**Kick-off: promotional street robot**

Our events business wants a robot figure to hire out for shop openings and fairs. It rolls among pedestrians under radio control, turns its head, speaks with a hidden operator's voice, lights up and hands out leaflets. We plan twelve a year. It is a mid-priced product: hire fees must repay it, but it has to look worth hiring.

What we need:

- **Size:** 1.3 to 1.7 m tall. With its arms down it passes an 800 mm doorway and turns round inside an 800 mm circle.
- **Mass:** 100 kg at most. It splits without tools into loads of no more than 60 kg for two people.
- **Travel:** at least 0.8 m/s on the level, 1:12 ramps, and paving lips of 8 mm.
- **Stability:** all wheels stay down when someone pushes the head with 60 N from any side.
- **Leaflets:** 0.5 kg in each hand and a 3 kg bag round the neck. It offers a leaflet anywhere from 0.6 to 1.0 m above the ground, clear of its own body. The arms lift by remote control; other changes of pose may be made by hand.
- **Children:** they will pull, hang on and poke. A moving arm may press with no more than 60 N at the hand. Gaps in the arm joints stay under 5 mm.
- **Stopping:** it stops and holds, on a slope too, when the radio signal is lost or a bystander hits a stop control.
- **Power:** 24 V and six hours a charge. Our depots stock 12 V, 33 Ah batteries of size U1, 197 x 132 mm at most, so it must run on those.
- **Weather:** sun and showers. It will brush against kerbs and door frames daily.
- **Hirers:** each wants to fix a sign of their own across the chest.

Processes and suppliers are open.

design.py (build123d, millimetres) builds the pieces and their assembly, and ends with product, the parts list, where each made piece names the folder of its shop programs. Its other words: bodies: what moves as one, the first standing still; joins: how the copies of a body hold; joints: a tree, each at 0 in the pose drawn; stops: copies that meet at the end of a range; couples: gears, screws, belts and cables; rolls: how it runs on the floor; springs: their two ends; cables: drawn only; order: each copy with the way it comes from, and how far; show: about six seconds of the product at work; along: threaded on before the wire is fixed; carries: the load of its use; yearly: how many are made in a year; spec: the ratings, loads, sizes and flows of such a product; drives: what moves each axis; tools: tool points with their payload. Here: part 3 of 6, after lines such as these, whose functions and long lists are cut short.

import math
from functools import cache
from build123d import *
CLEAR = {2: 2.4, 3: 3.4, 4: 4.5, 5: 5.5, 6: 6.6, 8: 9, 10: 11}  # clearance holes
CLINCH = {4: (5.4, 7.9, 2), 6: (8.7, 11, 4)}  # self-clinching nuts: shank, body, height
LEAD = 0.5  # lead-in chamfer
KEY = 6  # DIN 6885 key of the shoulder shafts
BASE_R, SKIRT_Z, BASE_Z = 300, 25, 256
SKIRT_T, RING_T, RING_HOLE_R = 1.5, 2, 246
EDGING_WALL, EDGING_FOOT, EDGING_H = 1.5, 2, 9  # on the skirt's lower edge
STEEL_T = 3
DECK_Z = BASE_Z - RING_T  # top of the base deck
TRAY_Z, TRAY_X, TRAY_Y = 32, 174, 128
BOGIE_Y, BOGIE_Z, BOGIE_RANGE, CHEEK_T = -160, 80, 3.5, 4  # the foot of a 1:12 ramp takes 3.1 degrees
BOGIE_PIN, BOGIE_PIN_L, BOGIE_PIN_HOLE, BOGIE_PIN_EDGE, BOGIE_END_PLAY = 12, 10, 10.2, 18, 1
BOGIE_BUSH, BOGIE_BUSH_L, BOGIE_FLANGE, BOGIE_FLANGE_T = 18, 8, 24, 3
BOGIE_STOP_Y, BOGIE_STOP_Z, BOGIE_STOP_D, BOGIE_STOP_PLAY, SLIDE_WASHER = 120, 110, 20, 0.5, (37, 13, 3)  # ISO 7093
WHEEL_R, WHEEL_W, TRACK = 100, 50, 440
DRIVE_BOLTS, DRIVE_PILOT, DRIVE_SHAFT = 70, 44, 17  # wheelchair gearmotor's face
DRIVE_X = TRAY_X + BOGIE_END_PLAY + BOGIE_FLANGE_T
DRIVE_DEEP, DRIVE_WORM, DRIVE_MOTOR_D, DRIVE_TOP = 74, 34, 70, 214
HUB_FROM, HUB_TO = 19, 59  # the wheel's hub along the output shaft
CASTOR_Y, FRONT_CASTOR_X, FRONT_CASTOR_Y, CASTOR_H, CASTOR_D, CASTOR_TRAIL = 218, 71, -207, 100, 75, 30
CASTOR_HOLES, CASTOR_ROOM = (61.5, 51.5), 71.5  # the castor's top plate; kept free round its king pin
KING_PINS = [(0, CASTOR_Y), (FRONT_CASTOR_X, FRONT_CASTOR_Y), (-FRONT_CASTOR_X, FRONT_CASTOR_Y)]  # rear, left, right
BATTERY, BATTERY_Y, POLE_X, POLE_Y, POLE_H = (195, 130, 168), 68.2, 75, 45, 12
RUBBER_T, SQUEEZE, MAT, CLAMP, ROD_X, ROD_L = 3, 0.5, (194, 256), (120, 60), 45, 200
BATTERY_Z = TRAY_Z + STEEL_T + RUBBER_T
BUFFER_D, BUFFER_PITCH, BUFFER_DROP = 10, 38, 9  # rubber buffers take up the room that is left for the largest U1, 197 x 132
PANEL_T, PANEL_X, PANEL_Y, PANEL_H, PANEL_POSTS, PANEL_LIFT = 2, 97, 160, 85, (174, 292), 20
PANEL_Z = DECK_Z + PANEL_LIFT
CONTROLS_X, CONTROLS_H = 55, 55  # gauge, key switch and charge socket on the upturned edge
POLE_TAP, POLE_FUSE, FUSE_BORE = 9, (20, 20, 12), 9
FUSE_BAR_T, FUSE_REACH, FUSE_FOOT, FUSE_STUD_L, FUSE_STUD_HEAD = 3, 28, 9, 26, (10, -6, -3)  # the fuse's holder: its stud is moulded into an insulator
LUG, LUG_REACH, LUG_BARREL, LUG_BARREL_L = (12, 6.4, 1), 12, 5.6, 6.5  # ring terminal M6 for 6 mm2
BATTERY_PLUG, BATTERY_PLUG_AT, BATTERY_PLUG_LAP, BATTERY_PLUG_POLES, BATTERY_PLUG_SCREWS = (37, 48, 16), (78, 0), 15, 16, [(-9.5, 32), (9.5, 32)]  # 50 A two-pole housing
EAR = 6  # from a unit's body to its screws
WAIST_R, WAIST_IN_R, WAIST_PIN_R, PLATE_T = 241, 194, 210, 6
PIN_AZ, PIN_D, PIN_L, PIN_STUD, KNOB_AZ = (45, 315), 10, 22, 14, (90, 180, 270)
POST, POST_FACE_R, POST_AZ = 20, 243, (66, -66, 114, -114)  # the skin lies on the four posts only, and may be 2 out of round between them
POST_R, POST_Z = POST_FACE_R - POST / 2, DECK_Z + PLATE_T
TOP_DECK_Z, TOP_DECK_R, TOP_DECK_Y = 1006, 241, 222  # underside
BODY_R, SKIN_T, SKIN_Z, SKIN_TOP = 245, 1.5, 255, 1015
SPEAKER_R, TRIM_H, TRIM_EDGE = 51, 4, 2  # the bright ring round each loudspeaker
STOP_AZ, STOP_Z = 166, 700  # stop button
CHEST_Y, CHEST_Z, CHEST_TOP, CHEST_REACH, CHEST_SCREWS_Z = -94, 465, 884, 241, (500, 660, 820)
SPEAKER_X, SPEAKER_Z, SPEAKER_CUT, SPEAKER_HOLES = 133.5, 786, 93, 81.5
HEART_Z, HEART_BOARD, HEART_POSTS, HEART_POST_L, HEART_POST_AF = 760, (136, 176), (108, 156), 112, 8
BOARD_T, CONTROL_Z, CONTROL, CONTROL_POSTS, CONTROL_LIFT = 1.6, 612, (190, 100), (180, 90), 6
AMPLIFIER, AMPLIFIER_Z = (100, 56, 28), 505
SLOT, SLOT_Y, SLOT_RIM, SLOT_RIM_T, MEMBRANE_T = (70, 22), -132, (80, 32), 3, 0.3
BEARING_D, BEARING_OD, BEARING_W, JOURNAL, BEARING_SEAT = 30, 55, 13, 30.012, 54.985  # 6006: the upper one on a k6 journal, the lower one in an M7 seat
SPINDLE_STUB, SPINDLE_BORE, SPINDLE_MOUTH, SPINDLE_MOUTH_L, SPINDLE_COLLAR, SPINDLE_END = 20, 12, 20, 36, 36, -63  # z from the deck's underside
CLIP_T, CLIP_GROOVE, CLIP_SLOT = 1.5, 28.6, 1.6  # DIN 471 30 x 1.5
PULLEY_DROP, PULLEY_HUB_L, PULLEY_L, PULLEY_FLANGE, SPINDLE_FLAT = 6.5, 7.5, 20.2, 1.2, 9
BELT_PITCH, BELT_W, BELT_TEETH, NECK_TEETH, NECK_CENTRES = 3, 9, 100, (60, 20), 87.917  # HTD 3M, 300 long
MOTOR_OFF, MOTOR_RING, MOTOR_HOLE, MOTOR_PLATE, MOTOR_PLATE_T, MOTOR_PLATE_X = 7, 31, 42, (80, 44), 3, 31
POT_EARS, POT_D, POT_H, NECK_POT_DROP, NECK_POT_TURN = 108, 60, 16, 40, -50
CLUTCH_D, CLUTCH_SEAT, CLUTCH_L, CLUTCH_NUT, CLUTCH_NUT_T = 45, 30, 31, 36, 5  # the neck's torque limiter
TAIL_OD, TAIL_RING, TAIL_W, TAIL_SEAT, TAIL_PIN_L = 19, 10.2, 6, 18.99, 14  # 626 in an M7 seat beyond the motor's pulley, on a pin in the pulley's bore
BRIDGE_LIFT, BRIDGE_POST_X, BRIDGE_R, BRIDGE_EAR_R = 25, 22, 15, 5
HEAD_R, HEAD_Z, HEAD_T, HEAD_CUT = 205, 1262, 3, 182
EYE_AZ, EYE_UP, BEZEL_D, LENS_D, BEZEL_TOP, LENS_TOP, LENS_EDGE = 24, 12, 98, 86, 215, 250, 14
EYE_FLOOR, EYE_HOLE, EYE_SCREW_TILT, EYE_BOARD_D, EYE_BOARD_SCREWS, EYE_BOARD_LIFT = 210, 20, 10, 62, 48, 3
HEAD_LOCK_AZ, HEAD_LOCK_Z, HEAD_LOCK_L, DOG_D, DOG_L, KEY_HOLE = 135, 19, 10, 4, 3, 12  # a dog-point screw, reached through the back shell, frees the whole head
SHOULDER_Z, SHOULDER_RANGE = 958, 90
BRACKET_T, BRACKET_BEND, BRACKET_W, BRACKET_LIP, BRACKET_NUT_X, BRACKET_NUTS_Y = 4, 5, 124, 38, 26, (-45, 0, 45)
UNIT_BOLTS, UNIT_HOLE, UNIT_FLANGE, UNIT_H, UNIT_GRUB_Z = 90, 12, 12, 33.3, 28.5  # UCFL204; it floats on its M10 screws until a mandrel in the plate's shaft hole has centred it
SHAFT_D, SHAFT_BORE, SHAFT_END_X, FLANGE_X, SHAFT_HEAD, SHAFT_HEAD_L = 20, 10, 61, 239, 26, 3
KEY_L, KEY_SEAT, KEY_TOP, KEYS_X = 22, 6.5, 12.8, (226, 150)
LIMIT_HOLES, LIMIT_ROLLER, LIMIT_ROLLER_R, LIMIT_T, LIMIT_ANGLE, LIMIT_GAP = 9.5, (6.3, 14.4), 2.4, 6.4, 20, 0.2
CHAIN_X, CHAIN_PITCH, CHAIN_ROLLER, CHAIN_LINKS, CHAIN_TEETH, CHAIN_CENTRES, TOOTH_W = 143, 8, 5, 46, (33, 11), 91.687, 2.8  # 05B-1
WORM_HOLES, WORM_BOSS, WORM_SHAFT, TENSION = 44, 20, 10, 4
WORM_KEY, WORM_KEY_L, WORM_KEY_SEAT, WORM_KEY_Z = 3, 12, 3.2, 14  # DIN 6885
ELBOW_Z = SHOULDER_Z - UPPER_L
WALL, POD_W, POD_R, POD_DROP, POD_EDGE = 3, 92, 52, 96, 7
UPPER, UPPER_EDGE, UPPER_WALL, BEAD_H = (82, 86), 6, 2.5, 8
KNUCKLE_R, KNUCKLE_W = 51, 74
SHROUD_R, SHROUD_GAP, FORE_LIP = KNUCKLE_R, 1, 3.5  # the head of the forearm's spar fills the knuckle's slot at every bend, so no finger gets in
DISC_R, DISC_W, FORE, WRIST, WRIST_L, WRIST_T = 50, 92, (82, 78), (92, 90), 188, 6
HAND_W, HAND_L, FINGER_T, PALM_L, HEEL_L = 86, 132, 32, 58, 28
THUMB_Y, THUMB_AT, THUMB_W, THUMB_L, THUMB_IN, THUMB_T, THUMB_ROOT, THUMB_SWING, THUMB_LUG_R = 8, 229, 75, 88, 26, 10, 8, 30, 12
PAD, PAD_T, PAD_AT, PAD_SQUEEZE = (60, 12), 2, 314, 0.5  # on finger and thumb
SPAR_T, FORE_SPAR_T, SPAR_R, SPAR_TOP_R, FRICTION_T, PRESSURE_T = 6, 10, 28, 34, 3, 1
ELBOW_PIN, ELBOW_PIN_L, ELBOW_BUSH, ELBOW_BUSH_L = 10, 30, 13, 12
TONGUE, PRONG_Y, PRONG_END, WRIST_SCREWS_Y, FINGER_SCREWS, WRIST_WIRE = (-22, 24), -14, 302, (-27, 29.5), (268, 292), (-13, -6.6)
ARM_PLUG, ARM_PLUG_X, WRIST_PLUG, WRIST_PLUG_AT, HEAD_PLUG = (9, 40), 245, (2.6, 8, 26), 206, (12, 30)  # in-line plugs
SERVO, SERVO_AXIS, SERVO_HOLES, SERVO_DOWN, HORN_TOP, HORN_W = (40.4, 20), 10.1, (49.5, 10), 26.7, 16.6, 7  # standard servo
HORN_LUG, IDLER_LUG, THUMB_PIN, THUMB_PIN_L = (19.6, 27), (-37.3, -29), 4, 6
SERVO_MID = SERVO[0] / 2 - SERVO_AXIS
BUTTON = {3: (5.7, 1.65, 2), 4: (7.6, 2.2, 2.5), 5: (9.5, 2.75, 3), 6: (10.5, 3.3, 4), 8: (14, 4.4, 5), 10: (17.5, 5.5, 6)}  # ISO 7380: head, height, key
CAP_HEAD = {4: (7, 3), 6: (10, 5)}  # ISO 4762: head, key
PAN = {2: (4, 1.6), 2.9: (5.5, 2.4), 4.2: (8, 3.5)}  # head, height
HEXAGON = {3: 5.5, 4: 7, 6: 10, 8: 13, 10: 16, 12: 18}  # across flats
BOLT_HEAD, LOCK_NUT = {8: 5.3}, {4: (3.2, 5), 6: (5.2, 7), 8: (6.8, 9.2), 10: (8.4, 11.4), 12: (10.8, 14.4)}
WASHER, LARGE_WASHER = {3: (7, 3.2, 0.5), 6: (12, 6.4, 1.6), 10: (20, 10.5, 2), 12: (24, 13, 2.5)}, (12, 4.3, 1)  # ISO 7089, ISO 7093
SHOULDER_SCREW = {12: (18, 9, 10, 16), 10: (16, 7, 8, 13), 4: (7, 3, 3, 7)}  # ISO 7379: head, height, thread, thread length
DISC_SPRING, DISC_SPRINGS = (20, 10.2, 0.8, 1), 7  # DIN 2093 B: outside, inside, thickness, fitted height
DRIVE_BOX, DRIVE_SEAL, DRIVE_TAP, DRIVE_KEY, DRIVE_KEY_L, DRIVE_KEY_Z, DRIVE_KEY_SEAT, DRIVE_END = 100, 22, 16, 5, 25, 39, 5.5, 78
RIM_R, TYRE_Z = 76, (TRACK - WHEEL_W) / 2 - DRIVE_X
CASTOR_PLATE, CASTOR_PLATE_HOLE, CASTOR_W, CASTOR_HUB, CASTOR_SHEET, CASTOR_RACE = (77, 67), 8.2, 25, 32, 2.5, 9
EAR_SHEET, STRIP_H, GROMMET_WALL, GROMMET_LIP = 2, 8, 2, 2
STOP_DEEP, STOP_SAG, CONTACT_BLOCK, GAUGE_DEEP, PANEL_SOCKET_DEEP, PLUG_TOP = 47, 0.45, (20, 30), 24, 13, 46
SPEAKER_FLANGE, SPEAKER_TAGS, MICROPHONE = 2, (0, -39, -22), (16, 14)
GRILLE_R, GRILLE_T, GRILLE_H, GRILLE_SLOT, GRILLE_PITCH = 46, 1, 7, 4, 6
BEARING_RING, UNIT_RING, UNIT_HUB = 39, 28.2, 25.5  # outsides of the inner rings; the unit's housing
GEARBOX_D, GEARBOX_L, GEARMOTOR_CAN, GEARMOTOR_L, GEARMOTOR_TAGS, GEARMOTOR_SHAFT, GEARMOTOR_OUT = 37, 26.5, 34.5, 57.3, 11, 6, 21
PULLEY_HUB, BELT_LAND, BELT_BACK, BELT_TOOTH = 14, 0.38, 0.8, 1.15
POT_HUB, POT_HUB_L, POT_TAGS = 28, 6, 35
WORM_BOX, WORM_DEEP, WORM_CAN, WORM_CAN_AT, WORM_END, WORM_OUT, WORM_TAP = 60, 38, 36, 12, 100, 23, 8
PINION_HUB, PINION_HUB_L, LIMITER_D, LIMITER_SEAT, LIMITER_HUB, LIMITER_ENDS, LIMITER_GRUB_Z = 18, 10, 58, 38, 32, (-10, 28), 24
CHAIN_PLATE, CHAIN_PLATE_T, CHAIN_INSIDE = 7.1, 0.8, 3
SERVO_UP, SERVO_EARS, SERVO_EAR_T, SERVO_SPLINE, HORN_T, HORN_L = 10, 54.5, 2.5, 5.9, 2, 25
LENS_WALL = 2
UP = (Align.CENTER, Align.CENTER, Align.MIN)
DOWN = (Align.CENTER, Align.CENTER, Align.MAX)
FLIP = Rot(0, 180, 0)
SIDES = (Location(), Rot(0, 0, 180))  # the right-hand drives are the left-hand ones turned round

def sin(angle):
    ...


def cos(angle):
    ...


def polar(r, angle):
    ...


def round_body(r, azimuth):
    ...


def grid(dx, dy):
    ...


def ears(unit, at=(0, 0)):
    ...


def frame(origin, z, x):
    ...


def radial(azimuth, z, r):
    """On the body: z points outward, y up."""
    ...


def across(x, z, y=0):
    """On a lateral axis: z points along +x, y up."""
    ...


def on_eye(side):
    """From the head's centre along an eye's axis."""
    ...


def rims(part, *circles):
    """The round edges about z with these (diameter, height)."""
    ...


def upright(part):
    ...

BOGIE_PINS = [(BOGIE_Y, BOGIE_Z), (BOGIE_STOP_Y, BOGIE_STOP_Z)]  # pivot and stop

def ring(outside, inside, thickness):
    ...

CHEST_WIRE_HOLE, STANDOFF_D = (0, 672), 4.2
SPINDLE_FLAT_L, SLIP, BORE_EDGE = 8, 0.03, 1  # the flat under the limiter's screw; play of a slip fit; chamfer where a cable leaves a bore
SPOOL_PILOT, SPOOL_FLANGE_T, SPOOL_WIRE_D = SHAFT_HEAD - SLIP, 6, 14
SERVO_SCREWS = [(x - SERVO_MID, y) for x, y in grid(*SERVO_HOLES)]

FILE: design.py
def make_forearm():
    """Square sleeve with the elbow's two discs and the wrist flange; about the elbow, running down -z."""
    side, rise, front, brim = FORE[0] / 2 - WALL, (DISC_W - FORE[0]) / 2, WALL - FORE[1] / 2, UPPER[1] / 2 + 1.5
    with BuildPart() as arm:
        with BuildSketch():
            RectangleRounded(*FORE, UPPER_EDGE)
            RectangleRounded(FORE[0] - 2 * WALL, FORE[1] - 2 * WALL, UPPER_EDGE - WALL, mode=Mode.SUBTRACT)
        extrude(amount=WRIST_T - WRIST_L)
        with Locations(across(0, 0)):
            Cylinder(KNUCKLE_R + 1.5, 2 * side, mode=Mode.SUBTRACT)
        with Locations((0, -FORE[1] / 2, 0)):  # clears the upper arm at full bend
            Box(DISC_W, 28, 2 * brim, mode=Mode.SUBTRACT)
        with BuildSketch(Plane.YZ):  # a lip leaves less than 5 to the knuckle
            Polygon((front, -brim), (front, -brim - 2 * FORE_LIP), (front + FORE_LIP, -brim - FORE_LIP / 2), (front + FORE_LIP, -brim), align=None)
        extrude(amount=side, both=True)
        for s in (1, -1):
            with BuildSketch():
                Polygon(*[(s * x, y) for x, y in ((DISC_W / 2 - WALL, 0), (DISC_W / 2, 0), (DISC_W / 2, DISC_R - rise), (FORE[0] / 2, DISC_R), (side, DISC_R), (side, DISC_R - 6), (DISC_W / 2 - WALL, DISC_R - 6 - rise))][::s], align=None)
            revolve(axis=Axis.X)
        with BuildPart():
            with BuildSketch(Plane.XY.offset(-WRIST_L)):
                RectangleRounded(*WRIST, POD_EDGE)
            flange = extrude(amount=WRIST_T)
            chamfer(flange.edges().group_by(Axis.Z)[0], 2.5)
        with BuildSketch(Plane.XY.offset(-WRIST_L)):  # under the hand
            with Locations((0, sum(TONGUE) / 2)):
                Rectangle(FORE_SPAR_T + 0.6, TONGUE[1] - TONGUE[0] + 0.6)
            with Locations(*[(0, y) for y in WRIST_SCREWS_Y]):
                Circle(CLEAR[3] / 2)
            with Locations(WRIST_WIRE):
                Circle(5)
        extrude(amount=WRIST_T, mode=Mode.SUBTRACT)
    return arm.part


FINGER_Y = FINGER_T - HAND_W / 2  # the face that the thumb grips against


def make_hand():
    """Finger block and palm, open toward the wrist; about the elbow, running down -z."""
    half, tip, hollow = HAND_W / 2, WRIST_L + HAND_L, FINGER_T / 2 - WALL
    with BuildPart() as hand:
        with BuildSketch(Plane.XY.offset(-WRIST_L)):
            RectangleRounded(HAND_W, HAND_W, UPPER_EDGE)
        extrude(amount=-HAND_L)
        fillet(hand.edges().group_by(Axis.Z)[0], UPPER_EDGE - 1)
        chamfer(hand.edges().group_by(Axis.Z)[-1], 1.2)
        with BuildSketch(Plane.YZ):  # the mouth
            Polygon((FINGER_Y, -tip), (half, -tip), (half, -WRIST_L - HEEL_L), (half - 12, -WRIST_L - HEEL_L), (half - 22, -WRIST_L - PALM_L), (FINGER_Y + 10, -WRIST_L - PALM_L), (FINGER_Y, -WRIST_L - PALM_L - 10), align=None)
        extrude(amount=half, both=True, mode=Mode.SUBTRACT)
        with BuildSketch(Plane.XY.offset(-WRIST_L)):  # room for servo and thumb
            RectangleRounded(HAND_W - 2 * WALL, HAND_W - 2 * WALL, UPPER_EDGE - WALL)
            with Locations((0, FINGER_Y)):
                Rectangle(HAND_W, HAND_W, align=(Align.CENTER, Align.MAX), mode=Mode.SUBTRACT)
        extrude(amount=-HAND_L, mode=Mode.SUBTRACT)
        with BuildPart(mode=Mode.SUBTRACT):  # the finger is hollow, with a gable toward its tip
            with BuildSketch(Plane.YZ), Locations((FINGER_Y - FINGER_T / 2, 0)):
                Polygon((-hollow, -WRIST_L), (-hollow, WALL + hollow - tip), (0, WALL - tip), (hollow, WALL + hollow - tip), (hollow, -WRIST_L), align=None)
            extrude(amount=half, both=True)
            with BuildSketch():
                RectangleRounded(HAND_W - 2 * WALL, HAND_W - 2 * WALL, UPPER_EDGE - WALL)
            extrude(amount=-tip, mode=Mode.INTERSECT)
        with Locations((0, FINGER_Y, -WRIST_L)):
            Box(FORE_SPAR_T + 0.6, 2 * WALL, THUMB_AT + 22 - WRIST_L, align=DOWN, mode=Mode.SUBTRACT)
        with Locations(*[radial(0, -d, -FINGER_Y) for d in FINGER_SCREWS]):
            Cylinder(CLEAR[3] / 2, WALL, align=UP, mode=Mode.SUBTRACT)
        with Locations(across(0, -THUMB_AT, THUMB_Y)):
            Cylinder(6.4 / 2, half, align=UP, mode=Mode.SUBTRACT)  # the horn's screw goes in here
            Cylinder(4.3 / 2, half, align=DOWN, mode=Mode.SUBTRACT)
    return hand.part


ON_FINGER = radial(180, -PAD_AT, FINGER_Y)
ON_THUMB = Rot(THUMB_SWING, 0, 0) * radial(0, THUMB_AT - PAD_AT, THUMB_Y - FINGER_Y - 2 * PAD_T + PAD_SQUEEZE)  # from the thumb's pivot


def make_grip_pad():
    """Cellular rubber; shut, the two pads press on each other, so a single leaflet is held."""
    with BuildPart() as pad:
        with BuildSketch():
            RectangleRounded(*PAD, 2)
        extrude(amount=PAD_T)
    return pad.part


def make_thumb():
    """About its pivot, drawn open; the tip is cut so that its pad lies flat on the finger's when it is shut."""
    with BuildPart() as thumb:
        with BuildSketch(Plane.XZ.offset(-THUMB_IN)), Locations((0, (THUMB_ROOT - THUMB_L) / 2)):
            RectangleRounded(THUMB_W, THUMB_L + THUMB_ROOT, UPPER_EDGE)
        extrude(amount=-THUMB_T)
        chamfer(thumb.edges().group_by(Axis.Y)[-1], 2)
        for x0, x1 in (HORN_LUG, IDLER_LUG):
            with BuildSketch(Plane.YZ.offset(x0)):
                Circle(THUMB_LUG_R)
                Polygon((0, -THUMB_LUG_R), (THUMB_IN, -3 * THUMB_LUG_R), (THUMB_IN, 1), (THUMB_LUG_R * cos(30), THUMB_LUG_R * sin(30)), align=None)
                Polygon((-THUMB_LUG_R, THUMB_LUG_R), (-THUMB_LUG_R, 6), (THUMB_LUG_R, 6), (THUMB_LUG_R, THUMB_LUG_R), align=None, mode=Mode.SUBTRACT)
            extrude(amount=x1 - x0)
        with Locations(ON_THUMB):
            Box(HAND_W, THUMB_L, THUMB_T, align=UP, mode=Mode.SUBTRACT)
        with Locations((HORN_LUG[0], 0, 0)):  # the servo's horn lies in this channel
            Box(4, 2 * THUMB_LUG_R + 2, HORN_W + 0.2, mode=Mode.SUBTRACT)
        with Locations(across(0, 0)):
            Cylinder(CLEAR[3] / 2, HAND_W, align=UP, mode=Mode.SUBTRACT)
            Cylinder(4 / 2, HAND_W, align=DOWN, mode=Mode.SUBTRACT)  # for a heat-set insert
    return thumb.part


# ---------------------------------------------------------------- standard parts
def turned(*corners):
    """A round part about z from its (radius, height) corners."""
    with BuildPart() as part:
        with BuildSketch(Plane.XZ):
            Polygon(*corners, align=None)
        revolve(axis=Axis.Z)
    return part.part


def hexagon(across_flats, z0, z1):
    with BuildPart() as part:
        with BuildSketch(Plane.XY.offset(z0)):
            RegularPolygon(across_flats / 2, 6, major_radius=False)
        extrude(amount=z1 - z0)
    return part.part


def headed(d, length, head, key, top):
    """A shank below z = 0 under a turned head with a hexagon socket."""
    with BuildPart() as screw:
        add(turned((0, -length), (0.4 * d, -length), (d / 2, 0.1 * d - length), *head, (0, top)))
        add(hexagon(key, top - 0.45 * d, top), mode=Mode.SUBTRACT)
    return screw.part


@cache
def make_button_screw(d, length):
    head, height, key = BUTTON[d]
    return headed(d, length, [(d / 2, 0), (head / 2, 0), (head / 2, 0.15 * height), (0.42 * head, 0.55 * height), (0.22 * head, height)], key, height)


@cache
def make_cap_screw(d, length):
    head, key = CAP_HEAD[d]
    return headed(d, length, [(d / 2, 0), (head / 2, 0), (head / 2, 0.9 * d), (0.45 * head, d)], key, d)


@cache
def make_countersunk_screw(d, length):
    return headed(d, length, [(d / 2, -0.62 * d), (1.12 * d, 0)], BUTTON[d][2], 0)


@cache
def make_set_screw(d, length):
    return headed(d, length, [(d / 2, 0)], d / 2, 0)


def make_dog_screw():
    """ISO 4028, M6."""
    with BuildPart() as screw:
        add(turned((0, -HEAD_LOCK_L), (DOG_D / 2, -HEAD_LOCK_L), (DOG_D / 2, DOG_L - HEAD_LOCK_L), (6 / 2, DOG_L - HEAD_LOCK_L), (6 / 2, 0), (0, 0)))
        add(hexagon(3, -2.7, 0), mode=Mode.SUBTRACT)
    return screw.part


def make_thumb_screw():
    return turned((0, -8), (4 / 2, -8), (4 / 2, 0), (4, 0), (4, 6), (8, 6), (8, 9.5), (0, 9.5))


@cache
def make_shoulder_screw(shank, length):
    head, height, d, thread = SHOULDER_SCREW[shank]
    return headed(d, length + thread, [(d / 2, -length), (shank / 2 - 0.015, -length), (shank / 2 - 0.015, 0), (head / 2, 0), (head / 2, height)], shank / 2, height)


@cache
def make_pan_screw(d, length):
    head, height = PAN[d]
    return turned((0, -length), (0.1 * d, -length), (d / 2, 0.8 * d - length), (d / 2, 0), (head / 2, 0), (head / 2, 0.55 * height), (0.32 * head, height), (0, height))


@cache
def make_bolt(d, length):
    with BuildPart() as bolt:
        add(hexagon(HEXAGON[d], 0, BOLT_HEAD[d]))
        Cylinder(d / 2, length, align=DOWN)
    return bolt.part


def nut_under(d, height, crown):
    with BuildPart() as nut:
        add(hexagon(HEXAGON[d], 0, height))
        add(crown)
        Cylinder(d / 2, 8 * d, mode=Mode.SUBTRACT)
    return nut.part


@cache
def make_lock_nut(d):
    height, top = LOCK_NUT[d]
    return nut_under(d, height, turned((0, 0), (0.47 * HEXAGON[d], 0), (0.47 * HEXAGON[d], height), (0.4 * HEXAGON[d], top), (0, top)))


def make_thin_nut():
    return nut_under(8, 4, ring(10, 8, 4))


def make_dome_nut():
    with BuildPart() as nut:
        add(hexagon(HEXAGON[6], 0, 4.8))
        Cylinder(4.75, 7.25, align=UP)
        with Locations((0, 0, 7.25)):
            Sphere(4.75)
        Cylinder(6 / 2, 7.2, align=UP, mode=Mode.SUBTRACT)
    return nut.part


def make_wing_nut():
    with BuildPart() as nut:
        Cone(6, 4.8, 7.8, align=UP)
        with BuildSketch(Plane.XZ):
            Polygon((-5, 2.8), (5, 2.8), (15, 13.8), (10, 15.6), (4, 7.8), (-4, 7.8), (-10, 15.6), (-15, 13.8), align=None)
        extrude(amount=1.2, both=True)
        Hole(6 / 2)
    return nut.part


def make_washer(d):
    return ring(*WASHER[d])


@cache
def make_clinch_nut(d):
    shank, body, height = CLINCH[d]
    return turned((d / 2, -0.9), (shank / 2, -0.9), (shank / 2, 0), (body / 2, 0), (body / 2, height), (d / 2, height))


def make_clinch_standoff():
    return ring(STANDOFF_D, 3, PANEL_T + CONTROL_LIFT)


def make_insert():
    return turned((3 / 2, 0), (3 / 2, -4), (4 / 2, -4), (4 / 2, 0))


@cache
def make_standoff(length):
    with BuildPart() as standoff:
        add(hexagon(HEXAGON[4], 0, length))
        Cylinder(4 / 2, 8, align=DOWN)
        with Locations((0, 0, length)):
            Hole(4 / 2, 8)
    return standoff.part


@cache
def make_spacer(length):
    with BuildPart() as spacer:
        add(hexagon(HEXAGON[3], 0, length))
        Hole(3 / 2)
    return spacer.part


def make_eye_spacer():
    return ring(6, 3.2, EYE_BOARD_LIFT)


def make_elbow_bush():
    return ring(ELBOW_BUSH + 0.03, ELBOW_PIN + 0.03, ELBOW_BUSH_L)

def make_bogie_bush():
    bore, body, end = (BOGIE_PIN + 0.03) / 2, (BOGIE_BUSH + 0.03) / 2, BOGIE_FLANGE_T - BOGIE_BUSH_L
    return turned((bore, end), (body, end), (body, 0), (BOGIE_FLANGE / 2, 0), (BOGIE_FLANGE / 2, BOGIE_FLANGE_T), (bore, BOGIE_FLANGE_T))


def make_stop_sleeve():
    return ring(BOGIE_STOP_D, BOGIE_PIN - 0.1, BOGIE_PIN_L - SLIDE_WASHER[2])  # pushed tight onto its screw


def make_slide_washer():
    return ring(*SLIDE_WASHER)  # the cheek's tail leans on it under a side load


def make_rod(length):
    return turned((0, -length), (6 / 2, -length), (6 / 2, 0), (0, 0))


def make_dowel(d, length):
    return turned((0, 0), (0.4 * d, 0), (d / 2, 0.1 * d), (d / 2, length - 0.1 * d), (0.4 * d, length), (0, length))


def key_shape(width, length, seat):
    """A DIN 6885 key, or its seat: along z, standing out toward +y."""
    with BuildPart() as key:
        with BuildSketch(Plane.XZ.offset(-seat)):
            SlotOverall(length, width, rotation=90)
        extrude(amount=-width)
    return key.part


def make_wheel_key():
    return key_shape(DRIVE_KEY, DRIVE_KEY_L, DRIVE_KEY_SEAT)


def make_shaft_key():
    return key_shape(KEY, KEY_L, KEY_SEAT)


def make_pinion_key():
    return key_shape(WORM_KEY, WORM_KEY_L, WORM_KEY_SEAT)


def make_large_washer():
    return ring(*LARGE_WASHER)


@cache
def make_rivet(grip):
    return turned((1, 1.3), (1, -grip - 3), (1.6, -grip - 3), (2.3, -grip - 1.5), (2.3, -grip), (1.6, -grip), (1.6, 0), (3.35, 0), (3.35, 0.45))


def make_circlip():
    with BuildPart() as clip:
        with BuildSketch():
            with Locations((0, 0.6)):
                Circle(CLIP_GROOVE / 2 + 2.9)
            with Locations((0, -CLIP_GROOVE / 2 - 2)):
                RectangleRounded(12, 6, 2)
                Rectangle(4.2, 12, mode=Mode.SUBTRACT)
            Circle(CLIP_GROOVE / 2, mode=Mode.SUBTRACT)
        extrude(amount=CLIP_T)
    return clip.part


def make_disc_spring():
    outside, inside, t, height = DISC_SPRING
    return turned((outside / 2, 0), (outside / 2, t), (inside / 2, height), (inside / 2, height - t))


def make_grommet(d, panel):
    lip, hole, bore = d / 2 + 2.5, d / 2, d / 2 - GROMMET_WALL
    with BuildPart() as grommet:
        add(turned((bore, -panel - GROMMET_LIP), (lip, -panel - GROMMET_LIP), (lip, -panel), (hole, -panel), (hole, 0), (lip, 0), (lip, GROMMET_LIP), (bore, GROMMET_LIP)))
        fillet(rims(grommet, *[(2 * lip, z) for z in (-panel - GROMMET_LIP, -panel, 0, GROMMET_LIP)]), 0.4 * GROMMET_LIP)
    return grommet.part


def make_cable_bush():
    hole, bore = SPOOL_WIRE_D / 2, SPOOL_WIRE_D / 2 - GROMMET_WALL
    return turned((bore, -3.5), (hole, -3.5), (hole, 0), (hole + 1.5, 0), (hole + 1.5, GROMMET_LIP), (bore, GROMMET_LIP))


def make_star_knob():
    with BuildPart() as knob:
        with BuildSketch(Plane.XY.offset(10)):
            Circle(16)
            with PolarLocations(18, 7):
                Circle(5, mode=Mode.SUBTRACT)
        extrude(amount=11)
        Cylinder(6, 10, align=UP)
        Cylinder(6 / 2, 16, align=DOWN)
    return knob.part


def make_buffer():
    return turned((0, 0), (0, -RUBBER_T), (BUFFER_D / 2 - 1, -RUBBER_T), (BUFFER_D / 2, 0))


def make_bearing_outer():
    return ring(BEARING_OD, BEARING_RING + 0.1, BEARING_W)


def make_bearing_inner():
    return ring(BEARING_RING, BEARING_D, BEARING_W)


def make_tail_outer():
    return ring(TAIL_OD, TAIL_RING + 0.1, TAIL_W)


def make_tail_inner():
    return ring(TAIL_RING, GEARMOTOR_SHAFT, TAIL_W)


# ---------------------------------------------------------------- bought units of the base
def make_wheel_motor():
    """Worm gearbox about its output, with the motor and its brake standing on it."""
    with BuildPart() as motor:
        with BuildSketch():
            RectangleRounded(DRIVE_BOX, DRIVE_BOX, 14)
        extrude(amount=-DRIVE_DEEP)
        Cylinder(DRIVE_PILOT / 2, CHEEK_T, align=UP)
        with Locations(Pos(DRIVE_WORM, 0, -DRIVE_DEEP / 2) * Rot(-90, 0, 0)):
            add(turned((0, 20), (22, 20), (DRIVE_MOTOR_D / 2, DRIVE_BOX / 2), (DRIVE_MOTOR_D / 2, DRIVE_TOP - 50), (DRIVE_MOTOR_D / 2 - 3, DRIVE_TOP - 50),
                       (DRIVE_MOTOR_D / 2 - 3, DRIVE_TOP - 10), (DRIVE_MOTOR_D / 2 - 7, DRIVE_TOP - 6), (7, DRIVE_TOP - 6), (7, DRIVE_TOP), (0, DRIVE_TOP)))
        with Locations((DRIVE_WORM + 18, DRIVE_TOP - 6, -DRIVE_DEEP / 2)):  # the brake's hand release
            Box(4, 36, 10)
        Cylinder(DRIVE_SEAL / 2 + 0.03, DRIVE_DEEP, mode=Mode.SUBTRACT)
        with Locations(*grid(DRIVE_BOLTS, DRIVE_BOLTS)):
            Hole(8 / 2, DRIVE_TAP)
    return motor.part


def make_wheel_shaft():
    with BuildPart() as shaft:
        add(turned((0, 0.1 - DRIVE_DEEP / 2), (DRIVE_SEAL / 2, 0.1 - DRIVE_DEEP / 2), (DRIVE_SEAL / 2, HUB_FROM), ((DRIVE_SHAFT - SLIP) / 2, HUB_FROM),
                   ((DRIVE_SHAFT - SLIP) / 2, HUB_TO - LEAD), (12 / 2, HUB_TO - LEAD), (12 / 2, DRIVE_END), (0, DRIVE_END)))
        with Locations((0, 0, DRIVE_KEY_Z)):
            add(make_wheel_key(), mode=Mode.SUBTRACT)
    return shaft.part


def make_wheel():
    mid = TYRE_Z + WHEEL_W / 2
    with BuildPart() as wheel:
        add(turned((DRIVE_SHAFT / 2, HUB_FROM), (18, HUB_FROM), (21, mid - 3), (RIM_R - 7, mid - 3), (RIM_R - 4, TYRE_Z + 2), (RIM_R, TYRE_Z + 2), (RIM_R, TYRE_Z + WHEEL_W - 2),
                   (RIM_R - 4, TYRE_Z + WHEEL_W - 2), (RIM_R - 7, mid + 3), (21, mid + 3), (18, HUB_TO), (DRIVE_SHAFT / 2, HUB_TO)))
        Box(DRIVE_KEY, DRIVE_KEY_SEAT + DRIVE_KEY + 0.3, HUB_TO, align=(Align.CENTER, Align.MIN, Align.MIN), mode=Mode.SUBTRACT)
        with PolarLocations(RIM_R * 0.6, 5), Locations((0, 0, mid)):
            Cylinder(14, WHEEL_W, mode=Mode.SUBTRACT)
    return wheel.part


def make_tyre():
    with BuildPart() as tyre:
        with Locations((0, 0, TYRE_Z)):
            add(ring(2 * WHEEL_R, 2 * RIM_R, WHEEL_W))
        fillet(rims(tyre, (2 * WHEEL_R, TYRE_Z), (2 * WHEEL_R, TYRE_Z + WHEEL_W)), 14)
    return tyre.part


CASTOR_CROWN = -CASTOR_SHEET - CASTOR_RACE
CASTOR_AXLE = frame((0, CASTOR_TRAIL, CASTOR_D / 2 - CASTOR_H), (1, 0, 0), (0, 1, 0))


def make_castor_plate():
    with BuildPart() as plate:
        with BuildSketch():
            RectangleRounded(*CASTOR_PLATE, 6)
            with Locations(*grid(*CASTOR_HOLES)):
                Circle(CASTOR_PLATE_HOLE / 2, mode=Mode.SUBTRACT)
        extrude(amount=-CASTOR_SHEET)
        under = CASTOR_CROWN - CASTOR_SHEET - 0.1
        add(turned((0, 0), (0, under - 2), (7, under - 2), (7, under), (5, under), (5, CASTOR_CROWN / 2), (23, CASTOR_CROWN / 2), (18, 0)))  # upper race and king pin
    return plate.part


def make_castor_fork():
    with BuildPart() as fork:
        with BuildSketch(Plane.YZ):
            Polygon((-25, CASTOR_CROWN), (-25, CASTOR_CROWN - 9), (CASTOR_TRAIL - 8, CASTOR_AXLE.position.Z - 7), (CASTOR_TRAIL + 10, CASTOR_AXLE.position.Z), (25, CASTOR_CROWN), align=None)
            with Locations((CASTOR_TRAIL, CASTOR_AXLE.position.Z)):
                Circle(11)
        extrude(amount=CASTOR_HUB / 2 + CASTOR_SHEET, both=True)
        with Locations((0, 0, CASTOR_CROWN - CASTOR_SHEET)):
            Box(CASTOR_HUB, 2 * CASTOR_H, CASTOR_H, align=DOWN, mode=Mode.SUBTRACT)
        add(turned((0, CASTOR_CROWN), (25, CASTOR_CROWN), (23, CASTOR_CROWN / 2 - 0.05), (0, CASTOR_CROWN / 2 - 0.05)))
        Hole(5.05)
        with Locations(CASTOR_AXLE):
            Cylinder(8 / 2, CASTOR_HUB + 14)
    return fork.part


def make_castor_wheel():
    with BuildPart() as wheel:
        Cylinder(CASTOR_D / 2, CASTOR_W)
        fillet(wheel.edges().filter_by(GeomType.CIRCLE), 4)
        Cylinder(9, CASTOR_HUB - 0.4)
        Hole(8.1 / 2)
    return wheel.part


POLES = [(s * POLE_X, POLE_Y, BATTERY[2] + POLE_H) for s in (1, -1)]


def make_battery():
    with BuildPart() as battery:
        Box(*BATTERY, align=UP)
        fillet(upright(battery), 6)
        with Locations(*POLES):
            Box(POLE_H, POLE_H, POLE_H, align=DOWN)
            Hole(6 / 2, POLE_TAP)
    return battery.part


def make_pole_fuse():
    """It conducts from its lower face to its upper one."""
    with BuildPart() as fuse:
        Box(*POLE_FUSE, align=UP)
        fillet(upright(fuse), 2)
        Hole(FUSE_BORE / 2)
    return fuse.part


FUSE_SLEEVE = FUSE_BORE - 0.4


def make_fuse_bar():
    """From the pole, at -x, to the fuse's lower face; about the stud."""
    with BuildPart() as bar:
        with BuildSketch():
            with Locations((-FUSE_REACH / 2, 0)):
                RectangleRounded(FUSE_REACH + POLE_FUSE[0], POLE_FUSE[1], 2)
            Circle(FUSE_SLEEVE / 2, mode=Mode.SUBTRACT)
            with Locations((-FUSE_REACH, 0)):
                Circle(CLEAR[6] / 2, mode=Mode.SUBTRACT)
        extrude(amount=FUSE_BAR_T)
    return bar.part


def make_fuse_stud():
    with BuildPart() as pin:
        add(hexagon(*FUSE_STUD_HEAD))
        with Locations((0, 0, FUSE_STUD_L)):
            Cylinder(6 / 2, FUSE_STUD_L - FUSE_STUD_HEAD[2], align=DOWN)
    return pin.part


def make_fuse_insulator():
    """Shuts in the stud's head, and sleeves it through the bar and into the fuse, so that the stud meets the fused side only."""
    with BuildPart() as insulator:
        Box(*POLE_FUSE[:2], FUSE_FOOT, align=DOWN)
        fillet(upright(insulator), 2)
        Cylinder(FUSE_SLEEVE / 2, FUSE_BAR_T + POLE_FUSE[2] / 2, align=UP)
        add(make_fuse_stud(), mode=Mode.SUBTRACT)
    return insulator.part


def make_ring_terminal():
    """Its barrel lies toward +x."""
    outside, inside, t = LUG
    with BuildPart() as lug:
        with BuildSketch():
            Circle(outside / 2)
            Rectangle(LUG_REACH + t, LUG_BARREL - t, align=(Align.MIN, Align.CENTER))
            Circle(inside / 2, mode=Mode.SUBTRACT)
        extrude(amount=t)
        with Locations(across(LUG_REACH, LUG_BARREL / 2)):
            add(ring(LUG_BARREL, LUG_BARREL - 2 * t, LUG_BARREL_L))
    return lug.part


def make_battery_socket():
    """Its mouth at y = 0."""
    width, length, height = BATTERY_PLUG
    with BuildPart() as socket:
        Box(width, length, height, align=(Align.CENTER, Align.MIN, Align.MIN))
        with Locations((0, 0, height / 2)):
            Box(width - 6, 2 * BATTERY_PLUG_LAP, height - 6, mode=Mode.SUBTRACT)
        with Locations(*BATTERY_PLUG_SCREWS):
            Hole(3.6 / 2)
    return socket.part


def make_battery_plug():
    width, length, height = BATTERY_PLUG
    with BuildPart() as plug:
        Box(width, length - BATTERY_PLUG_LAP, height, align=(Align.CENTER, Align.MAX, Align.MIN))
        with Locations((0, 0, height / 2)):
            Box(width - 6, 2 * BATTERY_PLUG_LAP, height - 6)
    return plug.part


def make_edging():
    """Rubber U section, bent round the skirt; z = 0 is the skirt's edge."""
    inside, top = BASE_R - SKIRT_T, EDGING_H - EDGING_FOOT
    with BuildPart() as edging:
        with BuildSketch(Plane.XZ) as section:
            Polygon((inside - EDGING_WALL, -EDGING_FOOT), (BASE_R + EDGING_WALL, -EDGING_FOOT), (BASE_R + EDGING_WALL, top), (BASE_R, top), (BASE_R, 0),
                    (inside, 0), (inside, top), (inside - EDGING_WALL, top), align=None)
            fillet(section.vertices().group_by(Axis.Y)[0], EDGING_WALL)
        revolve(axis=Axis.Z)
    return edging.part


@cache
def make_unit(size):
    """An electric unit in its case, with two ears and a terminal strip on top."""
    length, width, height = size
    with BuildPart() as unit:
        with BuildSketch():
            RectangleRounded(length + 4 * EAR, 14, 3)
            with Locations(*ears(size)):
                Circle(CLEAR[4] / 2, mode=Mode.SUBTRACT)
        extrude(amount=EAR_SHEET)
        with BuildSketch():
            RectangleRounded(length, width, 3)
        extrude(amount=height - STRIP_H)
        Box(length - 6, 12, height, align=UP)
    return unit.part


@cache
def make_panel_part(d, bezel, height, deep):
    """A switch, gauge or socket in a round hole; z = 0 is the panel's face."""
    return turned((0, -deep), (d / 2, -deep), (d / 2, 0), (bezel / 2, 0), (bezel / 2, height - 1), (bezel / 2 - 1, height), (0, height))


def make_key_switch():
    with BuildPart() as switch:
        add(make_panel_part(22, 30, 7, 16))
        with Locations((0, 0, 7)):
            Box(3, 18, 14, align=UP)
    return switch.part


def make_stop_button():
    with BuildPart() as button:
        add(turned((0, -16), (11, -16), (11, 0), (14.75, 0), (14.75, 11), (9, 11), (9, 20), (20, 24), (20, 39), (0, 39)))
        fillet(rims(button, (40, 39)), 6)
    return button.part


def make_contact_block():
    """With the ring that screws onto a 22 mm switch; z = 0 bears on the panel."""
    with BuildPart() as block:
        Cylinder(29 / 2, 16, align=UP)
        with Locations((0, 0, 16)):
            Box(*CONTACT_BLOCK, STOP_DEEP - 16 - PANEL_T, align=UP)
        Cylinder(22 / 2, 15, align=UP, mode=Mode.SUBTRACT)
    return block.part


def make_ring_nut(d):
    return ring(d + 6, d, 3)


def make_waist_socket():
    """z = 0 is the panel's back; the plug comes from +z."""
    return turned((0, -PANEL_SOCKET_DEEP), (6.5, -PANEL_SOCKET_DEEP), (6.5, -8.5), (10, -8.5), (10, -2.5), (12, -2.5), (12, 0), (10, 0), (10, 13), (8.5, 13), (8.5, 1), (0, 1))


def make_waist_plug():
    return turned((0, 1), (8.4, 1), (8.4, 13), (10, 13), (10, 5.5), (11.75, 5.5), (11.75, 17), (10.5, 17), (10.5, 34), (8, PLUG_TOP), (0, PLUG_TOP))


# ---------------------------------------------------------------- bought units of the torso and head
def speaker_outline():
    with BuildSketch(mode=Mode.PRIVATE) as outline:
        Circle(SPEAKER_R)
        RectangleRounded(SPEAKER_HOLES + 10, SPEAKER_HOLES + 10, 5)
        with Locations(*grid(SPEAKER_HOLES, SPEAKER_HOLES)):
            Circle(CLEAR[4] / 2, mode=Mode.SUBTRACT)
    return outline.sketch


def make_speaker():
    """Frame, cone and magnet; z = 0 is the back of the flange."""
    with BuildPart() as speaker:
        extrude(speaker_outline(), SPEAKER_FLANGE)
        add(turned((0, -37), (30, -37), (30, -21), (33, -21), (SPEAKER_CUT / 2 - 0.6, 0), (0, 0)))
        add(turned((0, -12), (8, -13.5), (14, -17), (37, 0), (41, SPEAKER_FLANGE), (0, SPEAKER_FLANGE)), mode=Mode.SUBTRACT)
        with Locations(SPEAKER_TAGS):
            Box(10, 10, 2, align=(Align.CENTER, Align.MIN, Align.MIN))
    return speaker.part


def make_grille():
    """Keeps fingers from the cone; the speaker's screws hold it."""
    field = GRILLE_R - GRILLE_H
    with BuildPart() as grille:
        extrude(speaker_outline(), GRILLE_T)
        Cone(GRILLE_R, field + 3, GRILLE_H, align=UP)
        Cone(GRILLE_R - GRILLE_T, field + 2, GRILLE_H - GRILLE_T, align=UP, mode=Mode.SUBTRACT)
        with BuildSketch():
            for y in range(-6 * GRILLE_PITCH, 7 * GRILLE_PITCH, GRILLE_PITCH):
                with Locations((0, y)):
                    SlotOverall(2 * math.sqrt(field ** 2 - y ** 2), GRILLE_SLOT)
        extrude(amount=GRILLE_H, mode=Mode.SUBTRACT)
    return grille.part


def make_grille_trim():
    with BuildPart() as trim:
        add(ring(2 * SPEAKER_R, 2 * GRILLE_R, TRIM_H))
        fillet(trim.edges().group_by(Axis.Z)[-1], TRIM_EDGE)
    return trim.part


def make_membrane():
    with BuildPart() as membrane:
        with BuildSketch():
            SlotOverall(*SLOT)
        extrude(amount=MEMBRANE_T)
    return membrane.part


def make_round_plug(d, length):
    """An in-line plug in its socket."""
    r, mid = d / 2, length / 2
    return turned((0, 0), (r - 1, 0), (r, 5), (r, mid - 0.5), (r - 0.5, mid), (r, mid + 0.5), (r, length - 5), (r - 1, length), (0, length))


def make_wrist_plug():
    with BuildPart() as plug:
        Box(*WRIST_PLUG, align=(Align.MAX, Align.CENTER, Align.MAX))
    return plug.part


def make_microphone():
    d, height = MICROPHONE
    return turned((0, -PLATE_T), (4 / 2, -PLATE_T), (4 / 2, 0), (d / 2, 0), (d / 2, height), (0, height))


def make_gearmotor():
    """About its shaft, which stands off the gearbox's middle."""
    with BuildPart() as motor:
        with Locations((0, -MOTOR_OFF)):
            Cylinder(GEARBOX_D / 2, GEARBOX_L, align=DOWN)
            Cylinder(GEARMOTOR_CAN / 2, GEARMOTOR_L, align=DOWN)
            with Locations((GEARMOTOR_TAGS, 0, -GEARMOTOR_L), (-GEARMOTOR_TAGS, 0, -GEARMOTOR_L)):
                Box(1, 3, 6, align=DOWN)
            with PolarLocations(MOTOR_RING / 2, 6, 30):
                Hole(3 / 2, 4)
        Cylinder(12 / 2, 6, align=UP)
        Cylinder(GEARMOTOR_SHAFT / 2 + 0.03, 12, mode=Mode.SUBTRACT)
    return motor.part


def motor_shaft(d, back, out):
    return turned((0, -back), (d / 2, -back), (d / 2, out - LEAD), (d / 2 - LEAD, out), (0, out))


def make_gearmotor_shaft():
    """With a flat toward +y."""
    d = GEARMOTOR_SHAFT
    with BuildPart() as shaft:
        add(motor_shaft(d, 5.9, GEARMOTOR_OUT))
        with Locations((0, d / 2 - 0.5, GEARMOTOR_OUT - 13)):
            Box(d, d, GEARMOTOR_OUT, align=(Align.CENTER, Align.MIN, Align.MIN), mode=Mode.SUBTRACT)
    return shaft.part


def loop(radii, pitches, centres, count):
    """Places along a belt or chain round two wheels, the second at +y: (point, outward) from the far side of the first wheel."""
    lean = math.degrees(math.asin((radii[0] - radii[1]) / centres))
    wraps = pitches[0] * (90 + lean) / 360, pitches[1] * (90 - lean) / 360
    run = count / 2 - sum(wraps)

    def at(s):
        if s % count > count / 2:
            return [Vector(-v.X, v.Y) for v in at(count - s % count)]
        s %= count
        if s <= wraps[0]:
            out = Vector(polar(1, s * 360 / pitches[0] - 90))
            return out * radii[0], out
        if s >= wraps[0] + run:
            out = Vector(polar(1, 90 - (count / 2 - s) * 360 / pitches[1]))
            return Vector(0, centres) + out * radii[1], out
        out = Vector(polar(1, lean))
        return out * radii[0] + Vector(-out.Y, out.X) * (centres * cos(lean) * (s - wraps[0]) / run), out
    return at, lean


PULLEY_R = [teeth * BELT_PITCH / (2 * math.pi) for teeth in NECK_TEETH]


def pulley(k, bore):
    """HTD 3M, flanged; it begins a hub's length above z = 0."""
    land = PULLEY_R[k] - BELT_LAND
    with BuildPart() as wheel:
        with BuildSketch(Plane.XY.offset(PULLEY_HUB_L)):
            Circle(land)
            with PolarLocations(land, NECK_TEETH[k]):
                Ellipse(BELT_TOOTH + 0.15, 1.1, mode=Mode.SUBTRACT)
        extrude(amount=PULLEY_L - PULLEY_HUB_L)
        with Locations((0, 0, PULLEY_HUB_L), (0, 0, PULLEY_L - PULLEY_FLANGE)):
            Cylinder(PULLEY_R[k] + 2, PULLEY_FLANGE, align=UP)
        Hole(bore / 2)
    return wheel.part


def make_neck_pulley():
    return pulley(0, CLUTCH_SEAT)


def make_motor_pulley():
    """The hub's end at z = 0 and its set screw toward +y."""
    with BuildPart() as wheel:
        add(pulley(1, GEARMOTOR_SHAFT))
        add(ring(PULLEY_HUB, GEARMOTOR_SHAFT, PULLEY_HUB_L))
        with Locations(radial(180, PULLEY_HUB_L / 2, 0)):
            Cylinder(3 / 2, PULLEY_HUB, align=UP, mode=Mode.SUBTRACT)
    return wheel.part


def make_neck_limiter():
    """Hub with its set screw toward +y, two linings, pressure plate, disc spring and adjusting nut."""
    bore, seat, rim, nut = SPINDLE_STUB / 2, CLUTCH_SEAT / 2, CLUTCH_D / 2, CLUTCH_L - CLUTCH_NUT_T
    with BuildPart() as limiter:
        add(turned((bore, 0), (rim, 0), (rim, PULLEY_HUB_L), (seat, PULLEY_HUB_L), (seat, PULLEY_L), (rim, PULLEY_L), (rim, nut - 2), (seat, nut), (bore, nut)))
        add(hexagon(CLUTCH_NUT, nut, CLUTCH_L))
        Hole(bore)
        with Locations(radial(180, PULLEY_HUB_L / 2, 0)):
            Cylinder(5 / 2, CLUTCH_D, align=UP, mode=Mode.SUBTRACT)
    return limiter.part


def make_belt():
    at, lean = loop(PULLEY_R, NECK_TEETH, NECK_CENTRES, BELT_TEETH)
    tooth = [(-0.33, 0), (-0.14, BELT_TOOTH - 0.1), (0.14, BELT_TOOTH - 0.1), (0.33, 0)]
    big, small = [Vector(0, y) + Vector(polar(r + BELT_BACK, lean)) for y, r in zip((0, NECK_CENTRES), PULLEY_R)]
    with BuildPart() as belt:
        with BuildSketch():
            with BuildLine():
                Line(big, small)
                ThreePointArc(small, (0, NECK_CENTRES + PULLEY_R[1] + BELT_BACK), (-small.X, small.Y))
                Line((-small.X, small.Y), (-big.X, big.Y))
                ThreePointArc((-big.X, big.Y), (0, -PULLEY_R[0] - BELT_BACK), big)
            make_face()
            Polygon(*[point - out * (BELT_LAND - 0.02 + depth) for k in range(BELT_TEETH) for along, depth in tooth for point, out in [at(k + along)]], align=None, mode=Mode.SUBTRACT)
        extrude(amount=BELT_W / 2, both=True)
    return belt.part


def make_pot():
    """Hollow-shaft potentiometer; z = 0 lies on its stand-offs."""
    with BuildPart() as pot:
        with BuildSketch():
            SlotCenterToCenter(POT_EARS, 12)
            with Locations((POT_EARS / 2, 0), (-POT_EARS / 2, 0)):
                Circle(CLEAR[4] / 2, mode=Mode.SUBTRACT)
        extrude(amount=EAR_SHEET)
        Cylinder(POT_D / 2, POT_H, align=UP)
        with Locations((0, POT_TAGS, POT_H / 2)):
            Box(14, 8, 8, align=(Align.CENTER, Align.MAX, Align.CENTER))
        Hole(POT_HUB / 2 + 0.05)
    return pot.part


def make_pot_rotor():
    with BuildPart() as rotor:
        add(ring(POT_HUB, SHAFT_D, POT_H + POT_HUB_L))
        with Locations(radial(180, POT_H + POT_HUB_L / 2, 0)):
            Cylinder(3 / 2, POT_HUB, align=UP, mode=Mode.SUBTRACT)
    return rotor.part


def make_bearing_unit():
    """UCFL204 housing with the outer ring."""
    with BuildPart() as unit:
        with BuildSketch():
            lean = math.degrees(math.acos((30 - 11.5) / (UNIT_BOLTS / 2)))
            (x0, y0), (x1, y1) = polar(30, lean), polar(11.5, lean)
            quarter = [(UNIT_BOLTS / 2 + x1, y1), (x0, y0)]
            half = quarter + [(-x, y) for x, y in quarter[::-1]]
            Polygon(*half, *[(-x, -y) for x, y in half], align=None)
            Circle(30)
            with Locations((UNIT_BOLTS / 2, 0), (-UNIT_BOLTS / 2, 0)):
                Circle(11.5)
                Circle(UNIT_HOLE / 2, mode=Mode.SUBTRACT)
        extrude(amount=UNIT_FLANGE)
        Cone(29, 27, UNIT_HUB - 1, align=UP)
        Hole(UNIT_RING / 2 + 0.05)
    return unit.part


UNIT_GRUBS = [radial(az, UNIT_GRUB_Z, SHAFT_D / 2 + 4) for az in (-60, 60)]


def make_unit_ring():
    with BuildPart() as inner:
        with Locations((0, 0, UNIT_H - 31)):
            add(ring(UNIT_RING, SHAFT_D, 31))
        with Locations(*UNIT_GRUBS):
            Cylinder(6 / 2, 12, mode=Mode.SUBTRACT)
    return inner.part


def make_worm_motor():
    """About its output; the motor hangs below the gearbox."""
    with BuildPart() as motor:
        with BuildSketch():
            RectangleRounded(WORM_BOX, WORM_BOX, 6)
        extrude(amount=-WORM_DEEP)
        Cylinder(WORM_BOSS / 2, BRACKET_T, align=UP)
        with Locations(Pos(WORM_CAN_AT, 0, -WORM_DEEP / 2) * Rot(90, 0, 0)):
            add(turned((0, 20), (WORM_CAN / 2 - 0.5, 20), (WORM_CAN / 2 - 0.5, WORM_END - 7), (WORM_CAN / 2 - 3, WORM_END - 4), (6, WORM_END - 4), (6, WORM_END), (0, WORM_END)))
        Cylinder(WORM_SHAFT / 2 + 0.03, 20, mode=Mode.SUBTRACT)
        with Locations(*grid(WORM_HOLES, WORM_HOLES)):
            Hole(5 / 2, WORM_TAP)
    return motor.part


def make_worm_shaft():
    with BuildPart() as shaft:
        add(motor_shaft(WORM_SHAFT, 9.9, WORM_OUT))
        with Locations((0, 0, WORM_KEY_Z)):
            add(make_pinion_key(), mode=Mode.SUBTRACT)
    return shaft.part


SPROCKET_R = [CHAIN_PITCH / 2 / sin(180 / teeth) for teeth in CHAIN_TEETH]


def sprocket_teeth(k):
    """05B teeth with a gap toward +y."""
    seat = CHAIN_ROLLER / 2 + 0.05
    with BuildSketch(mode=Mode.PRIVATE) as teeth:
        Circle(SPROCKET_R[k] + 1.8)
        with PolarLocations(SPROCKET_R[k], CHAIN_TEETH[k], 90):
            Circle(seat, mode=Mode.SUBTRACT)
            Polygon(polar(seat, 245), (2.4, -3.9), (2.4, 3.9), polar(seat, 115), align=None, mode=Mode.SUBTRACT)
    return teeth.sketch


def make_pinion():
    """Its hub lies toward -z, its set screw toward +y, opposite the keyway."""
    with BuildPart() as pinion:
        extrude(sprocket_teeth(1), TOOTH_W / 2, both=True)
        Cylinder(PINION_HUB / 2, PINION_HUB_L + TOOTH_W / 2, align=DOWN)
        Hole(WORM_SHAFT / 2)
        Box(WORM_KEY, WORM_KEY_SEAT + WORM_KEY + 0.2, 4 * PINION_HUB_L, align=(Align.CENTER, Align.MAX, Align.CENTER), mode=Mode.SUBTRACT)
        with Locations(radial(180, 2 - PINION_HUB_L, 0)):
            Cylinder(4 / 2, PINION_HUB, align=UP, mode=Mode.SUBTRACT)
    return pinion.part


def make_limiter_sprocket():
    with BuildPart() as sprocket:
        extrude(sprocket_teeth(0), TOOTH_W / 2, both=True)
        Hole(LIMITER_SEAT / 2)
    return sprocket.part


def make_limiter():
    """Keyed hub, two linings, pressure plate, disc spring and adjusting nut."""
    back, end = LIMITER_ENDS
    with BuildPart() as limiter:
        add(turned((SHAFT_D / 2, back), (LIMITER_D / 2, back), (LIMITER_D / 2, -TOOTH_W / 2), (LIMITER_SEAT / 2, -TOOTH_W / 2), (LIMITER_SEAT / 2, TOOTH_W / 2), (LIMITER_D / 2, TOOTH_W / 2),
                   (LIMITER_D / 2, 9), (LIMITER_SEAT / 2, 12), (LIMITER_HUB / 2, 12), (LIMITER_HUB / 2, end), (SHAFT_D / 2, end)))
        add(hexagon(46, 12, 19))
        Hole(SHAFT_D / 2)
        Box(KEY, KEY_TOP, 2 * end, align=(Align.CENTER, Align.MIN, Align.CENTER), mode=Mode.SUBTRACT)
        with Locations(radial(0, LIMITER_GRUB_Z, 0)):
            Cylinder(5 / 2, LIMITER_HUB, align=UP, mode=Mode.SUBTRACT)
    return limiter.part


def make_chain():
    """05B-1, from the large sprocket to the small one at +y."""
    at = loop(SPROCKET_R, CHAIN_TEETH, CHAIN_CENTRES, CHAIN_LINKS)[0]
    pins = [at(k)[0] for k in range(CHAIN_LINKS)]
    links = [Location((p + q) / 2, math.degrees(math.atan2(q.Y - p.Y, q.X - p.X))) for p, q in zip(pins, pins[1:] + pins[:1])]
    with BuildPart() as chain:
        for first in (0, 1):
            near = CHAIN_INSIDE / 2 + first * (CHAIN_PLATE_T + 0.1)
            with BuildSketch(Plane.XY.offset(near), Plane.XY.offset(-near - CHAIN_PLATE_T)), Locations(*links[first::2]):
                SlotCenterToCenter(CHAIN_PITCH, CHAIN_PLATE)
            extrude(amount=CHAIN_PLATE_T)
        with Locations(*pins):
            Cylinder(CHAIN_ROLLER / 2, CHAIN_INSIDE + 4 * CHAIN_PLATE_T)
    return chain.part


LIMIT_TAG = (0, -6, LIMIT_T / 2)


def make_limit_switch():
    """Between its two screws, with the roller lever toward +y."""
    with BuildPart() as switch:
        with BuildSketch():
            with Locations((0, 2.5)):
                Rectangle(20, 10)
            with Locations((LIMIT_HOLES / 2, 0), (-LIMIT_HOLES / 2, 0)):
                Circle(2.3 / 2, mode=Mode.SUBTRACT)
        extrude(amount=LIMIT_T)
        with BuildSketch(Plane.XY.offset(1.2)):
            Polygon((-9, 7), (-7, 7), (LIMIT_ROLLER[0], LIMIT_ROLLER[1] - 2.2), (LIMIT_ROLLER[0], LIMIT_ROLLER[1] - 1.6), align=None)
            with Locations(LIMIT_ROLLER):
                Circle(LIMIT_ROLLER_R)
            with Locations(*[(x, LIMIT_TAG[1]) for x in (-8, 0, 8)]):
                Rectangle(1, 4, align=(Align.CENTER, Align.MIN))
        extrude(amount=LIMIT_T - 2.4)
    return switch.part


SERVO_LEAD = (SERVO_AXIS, 0, 4 - SERVO_DOWN)


def make_servo():
    """About its output; z = 0 is the underside of its ears."""
    with BuildPart() as servo:
        with BuildSketch(Plane.XY.offset(-SERVO_DOWN)), Locations((-SERVO_MID, 0)):
            RectangleRounded(*SERVO, 1)
        extrude(amount=SERVO_DOWN + SERVO_UP)
        with BuildSketch():
            with Locations((-SERVO_MID, 0)):
                RectangleRounded(SERVO_EARS, SERVO[1], 1.6)
            with Locations(*SERVO_SCREWS):
                Circle(4.4 / 2, mode=Mode.SUBTRACT)
        extrude(amount=SERVO_EAR_T)
        with Locations((0, 0, SERVO_UP)):
            Cylinder(13 / 2, 3.2)
            Cylinder(SERVO_SPLINE / 2 + 0.05, 4, mode=Mode.SUBTRACT)
    return servo.part


def make_servo_horn():
    """The output with a double horn."""
    with BuildPart() as horn:
        with BuildSketch(Plane.XY.offset(HORN_TOP)):
            SlotOverall(HORN_L, HORN_W, rotation=90)
        extrude(amount=-HORN_T)
        with Locations((0, 0, HORN_TOP)):
            Cylinder(SERVO_SPLINE / 2, HORN_TOP - SERVO_UP + 1.9, align=DOWN)
            Hole(3 / 2, 6)
    return horn.part


def make_lens():
    """Blue signal lens, standing on z = 0."""
    height = LENS_TOP - EYE_FLOOR
    with BuildPart() as lens:
        for less, mode in ((0, Mode.ADD), (LENS_WALL, Mode.SUBTRACT)):
            with BuildSketch(Plane.XZ) as section:
                Rectangle(LENS_D / 2 - less, height - less, align=(Align.MIN, Align.MIN))
                fillet(section.vertices().sort_by_distance((LENS_D, height))[0], LENS_EDGE - less)
            revolve(axis=Axis.Z, mode=mode)
    return lens.part


# ---------------------------------------------------------------- where the copies stand; of a pair, the left one comes first
def each(places, *offsets):
    return [place * (offset if isinstance(offset, Location) else Pos(*offset)) for place in places for offset in offsets]


def level(z, points=((0, 0),)):
    return [Pos(x, y, z) for x, y in points]


def flipped(places):
    return each(places, FLIP)


def raised(places, dz):
    return each(places, (0, 0, dz))


def shoulders(*xs):
    return each(SIDES, *[across(x, SHOULDER_Z) for x in xs])


def shafts(*xs):
    """The right-hand shaft starts a quarter turn back, as its plate is turned round."""
    return [side * across(x, SHOULDER_Z) * Rot(0, 0, spin) for side, spin in zip(SIDES, (0, -SHOULDER_RANGE)) for x in xs]


def elbows(*xs):
    return each(SIDES, *[across(x, ELBOW_Z) for x in xs])


def outward(x, z, y):
    """On both sides at the same y, with z pointing away from the middle."""
    return [across(x, z, y), across(-x, z, y) * FLIP]


def on_skin(places, r):
    return [radial(az, z, r) for az, z in places]


def chest(points, y, azimuth=0):
    return [Pos(x, y, z) * radial(azimuth, 0, 0) for x, z in points]


DOWNWARD = Rot(180, 0, 0)
DRIVES = each(SIDES, across(DRIVE_X, WHEEL_R))
CASTORS = level(CASTOR_H, KING_PINS)
CASTOR_BOLTS = each(CASTORS, *grid(*CASTOR_HOLES))
PIVOT_SCREWS, STOP_SCREWS = [outward(TRAY_X + BOGIE_PIN_L, z, y) for y, z in BOGIE_PINS]
BATTERIES = each(SIDES, (0, BATTERY_Y, BATTERY_Z))
PLUS, *OTHER_POLES = each(BATTERIES, *POLES)
FUSE_STUD = PLUS * Rot(0, 0, -90) * Pos(FUSE_REACH, 0)
FUSE_LUG = FUSE_STUD * Pos(0, 0, FUSE_BAR_T + POLE_FUSE[2])
RODS, PINS, KNOBS = [(ROD_X, 0), (-ROD_X, 0)], [round_body(WAIST_PIN_R, az) for az in PIN_AZ], [round_body(WAIST_PIN_R, az) for az in KNOB_AZ]

PANEL_TOP, DECK_UNDER, CHEST_FACE = PANEL_Z + PANEL_T, DECK_Z - STEEL_T, CHEST_Y - PANEL_T
GAUGE, KEY_SWITCH, CHARGER = chest([(x, PANEL_Z + CONTROLS_H) for x in (-CONTROLS_X, 0, CONTROLS_X)], PANEL_Y, 180)
BEHIND = Pos(0, 0, -PANEL_T) * FLIP
POST_ENDS = [round_body(POST_R, az) for az in POST_AZ]
HEART_BOARD_AT = radial(0, HEART_Z, HEART_POST_L - CHEST_FACE)
CONTROL_AT = radial(180, CONTROL_Z, CHEST_Y + CONTROL_LIFT)
AMPLIFIER_AT = radial(180, AMPLIFIER_Z, CHEST_Y)
STOP_AT = radial(STOP_AZ, STOP_Z, BODY_R)
NECK_MOTOR = Pos(0, NECK_CENTRES, TOP_DECK_Z) * DOWNWARD
NECK_PULLEY, NECK_POT = Pos(0, 0, TOP_DECK_Z - PULLEY_DROP) * DOWNWARD, Pos(0, 0, TOP_DECK_Z - NECK_POT_DROP) * Rot(0, 0, NECK_POT_TURN) * DOWNWARD
BRIDGE = NECK_MOTOR * Pos(0, 0, MOTOR_PLATE_T + BRIDGE_LIFT)
HEAD = Pos(0, 0, HEAD_Z)
EYES = [HEAD * on_eye(side) for side in (1, -1)]
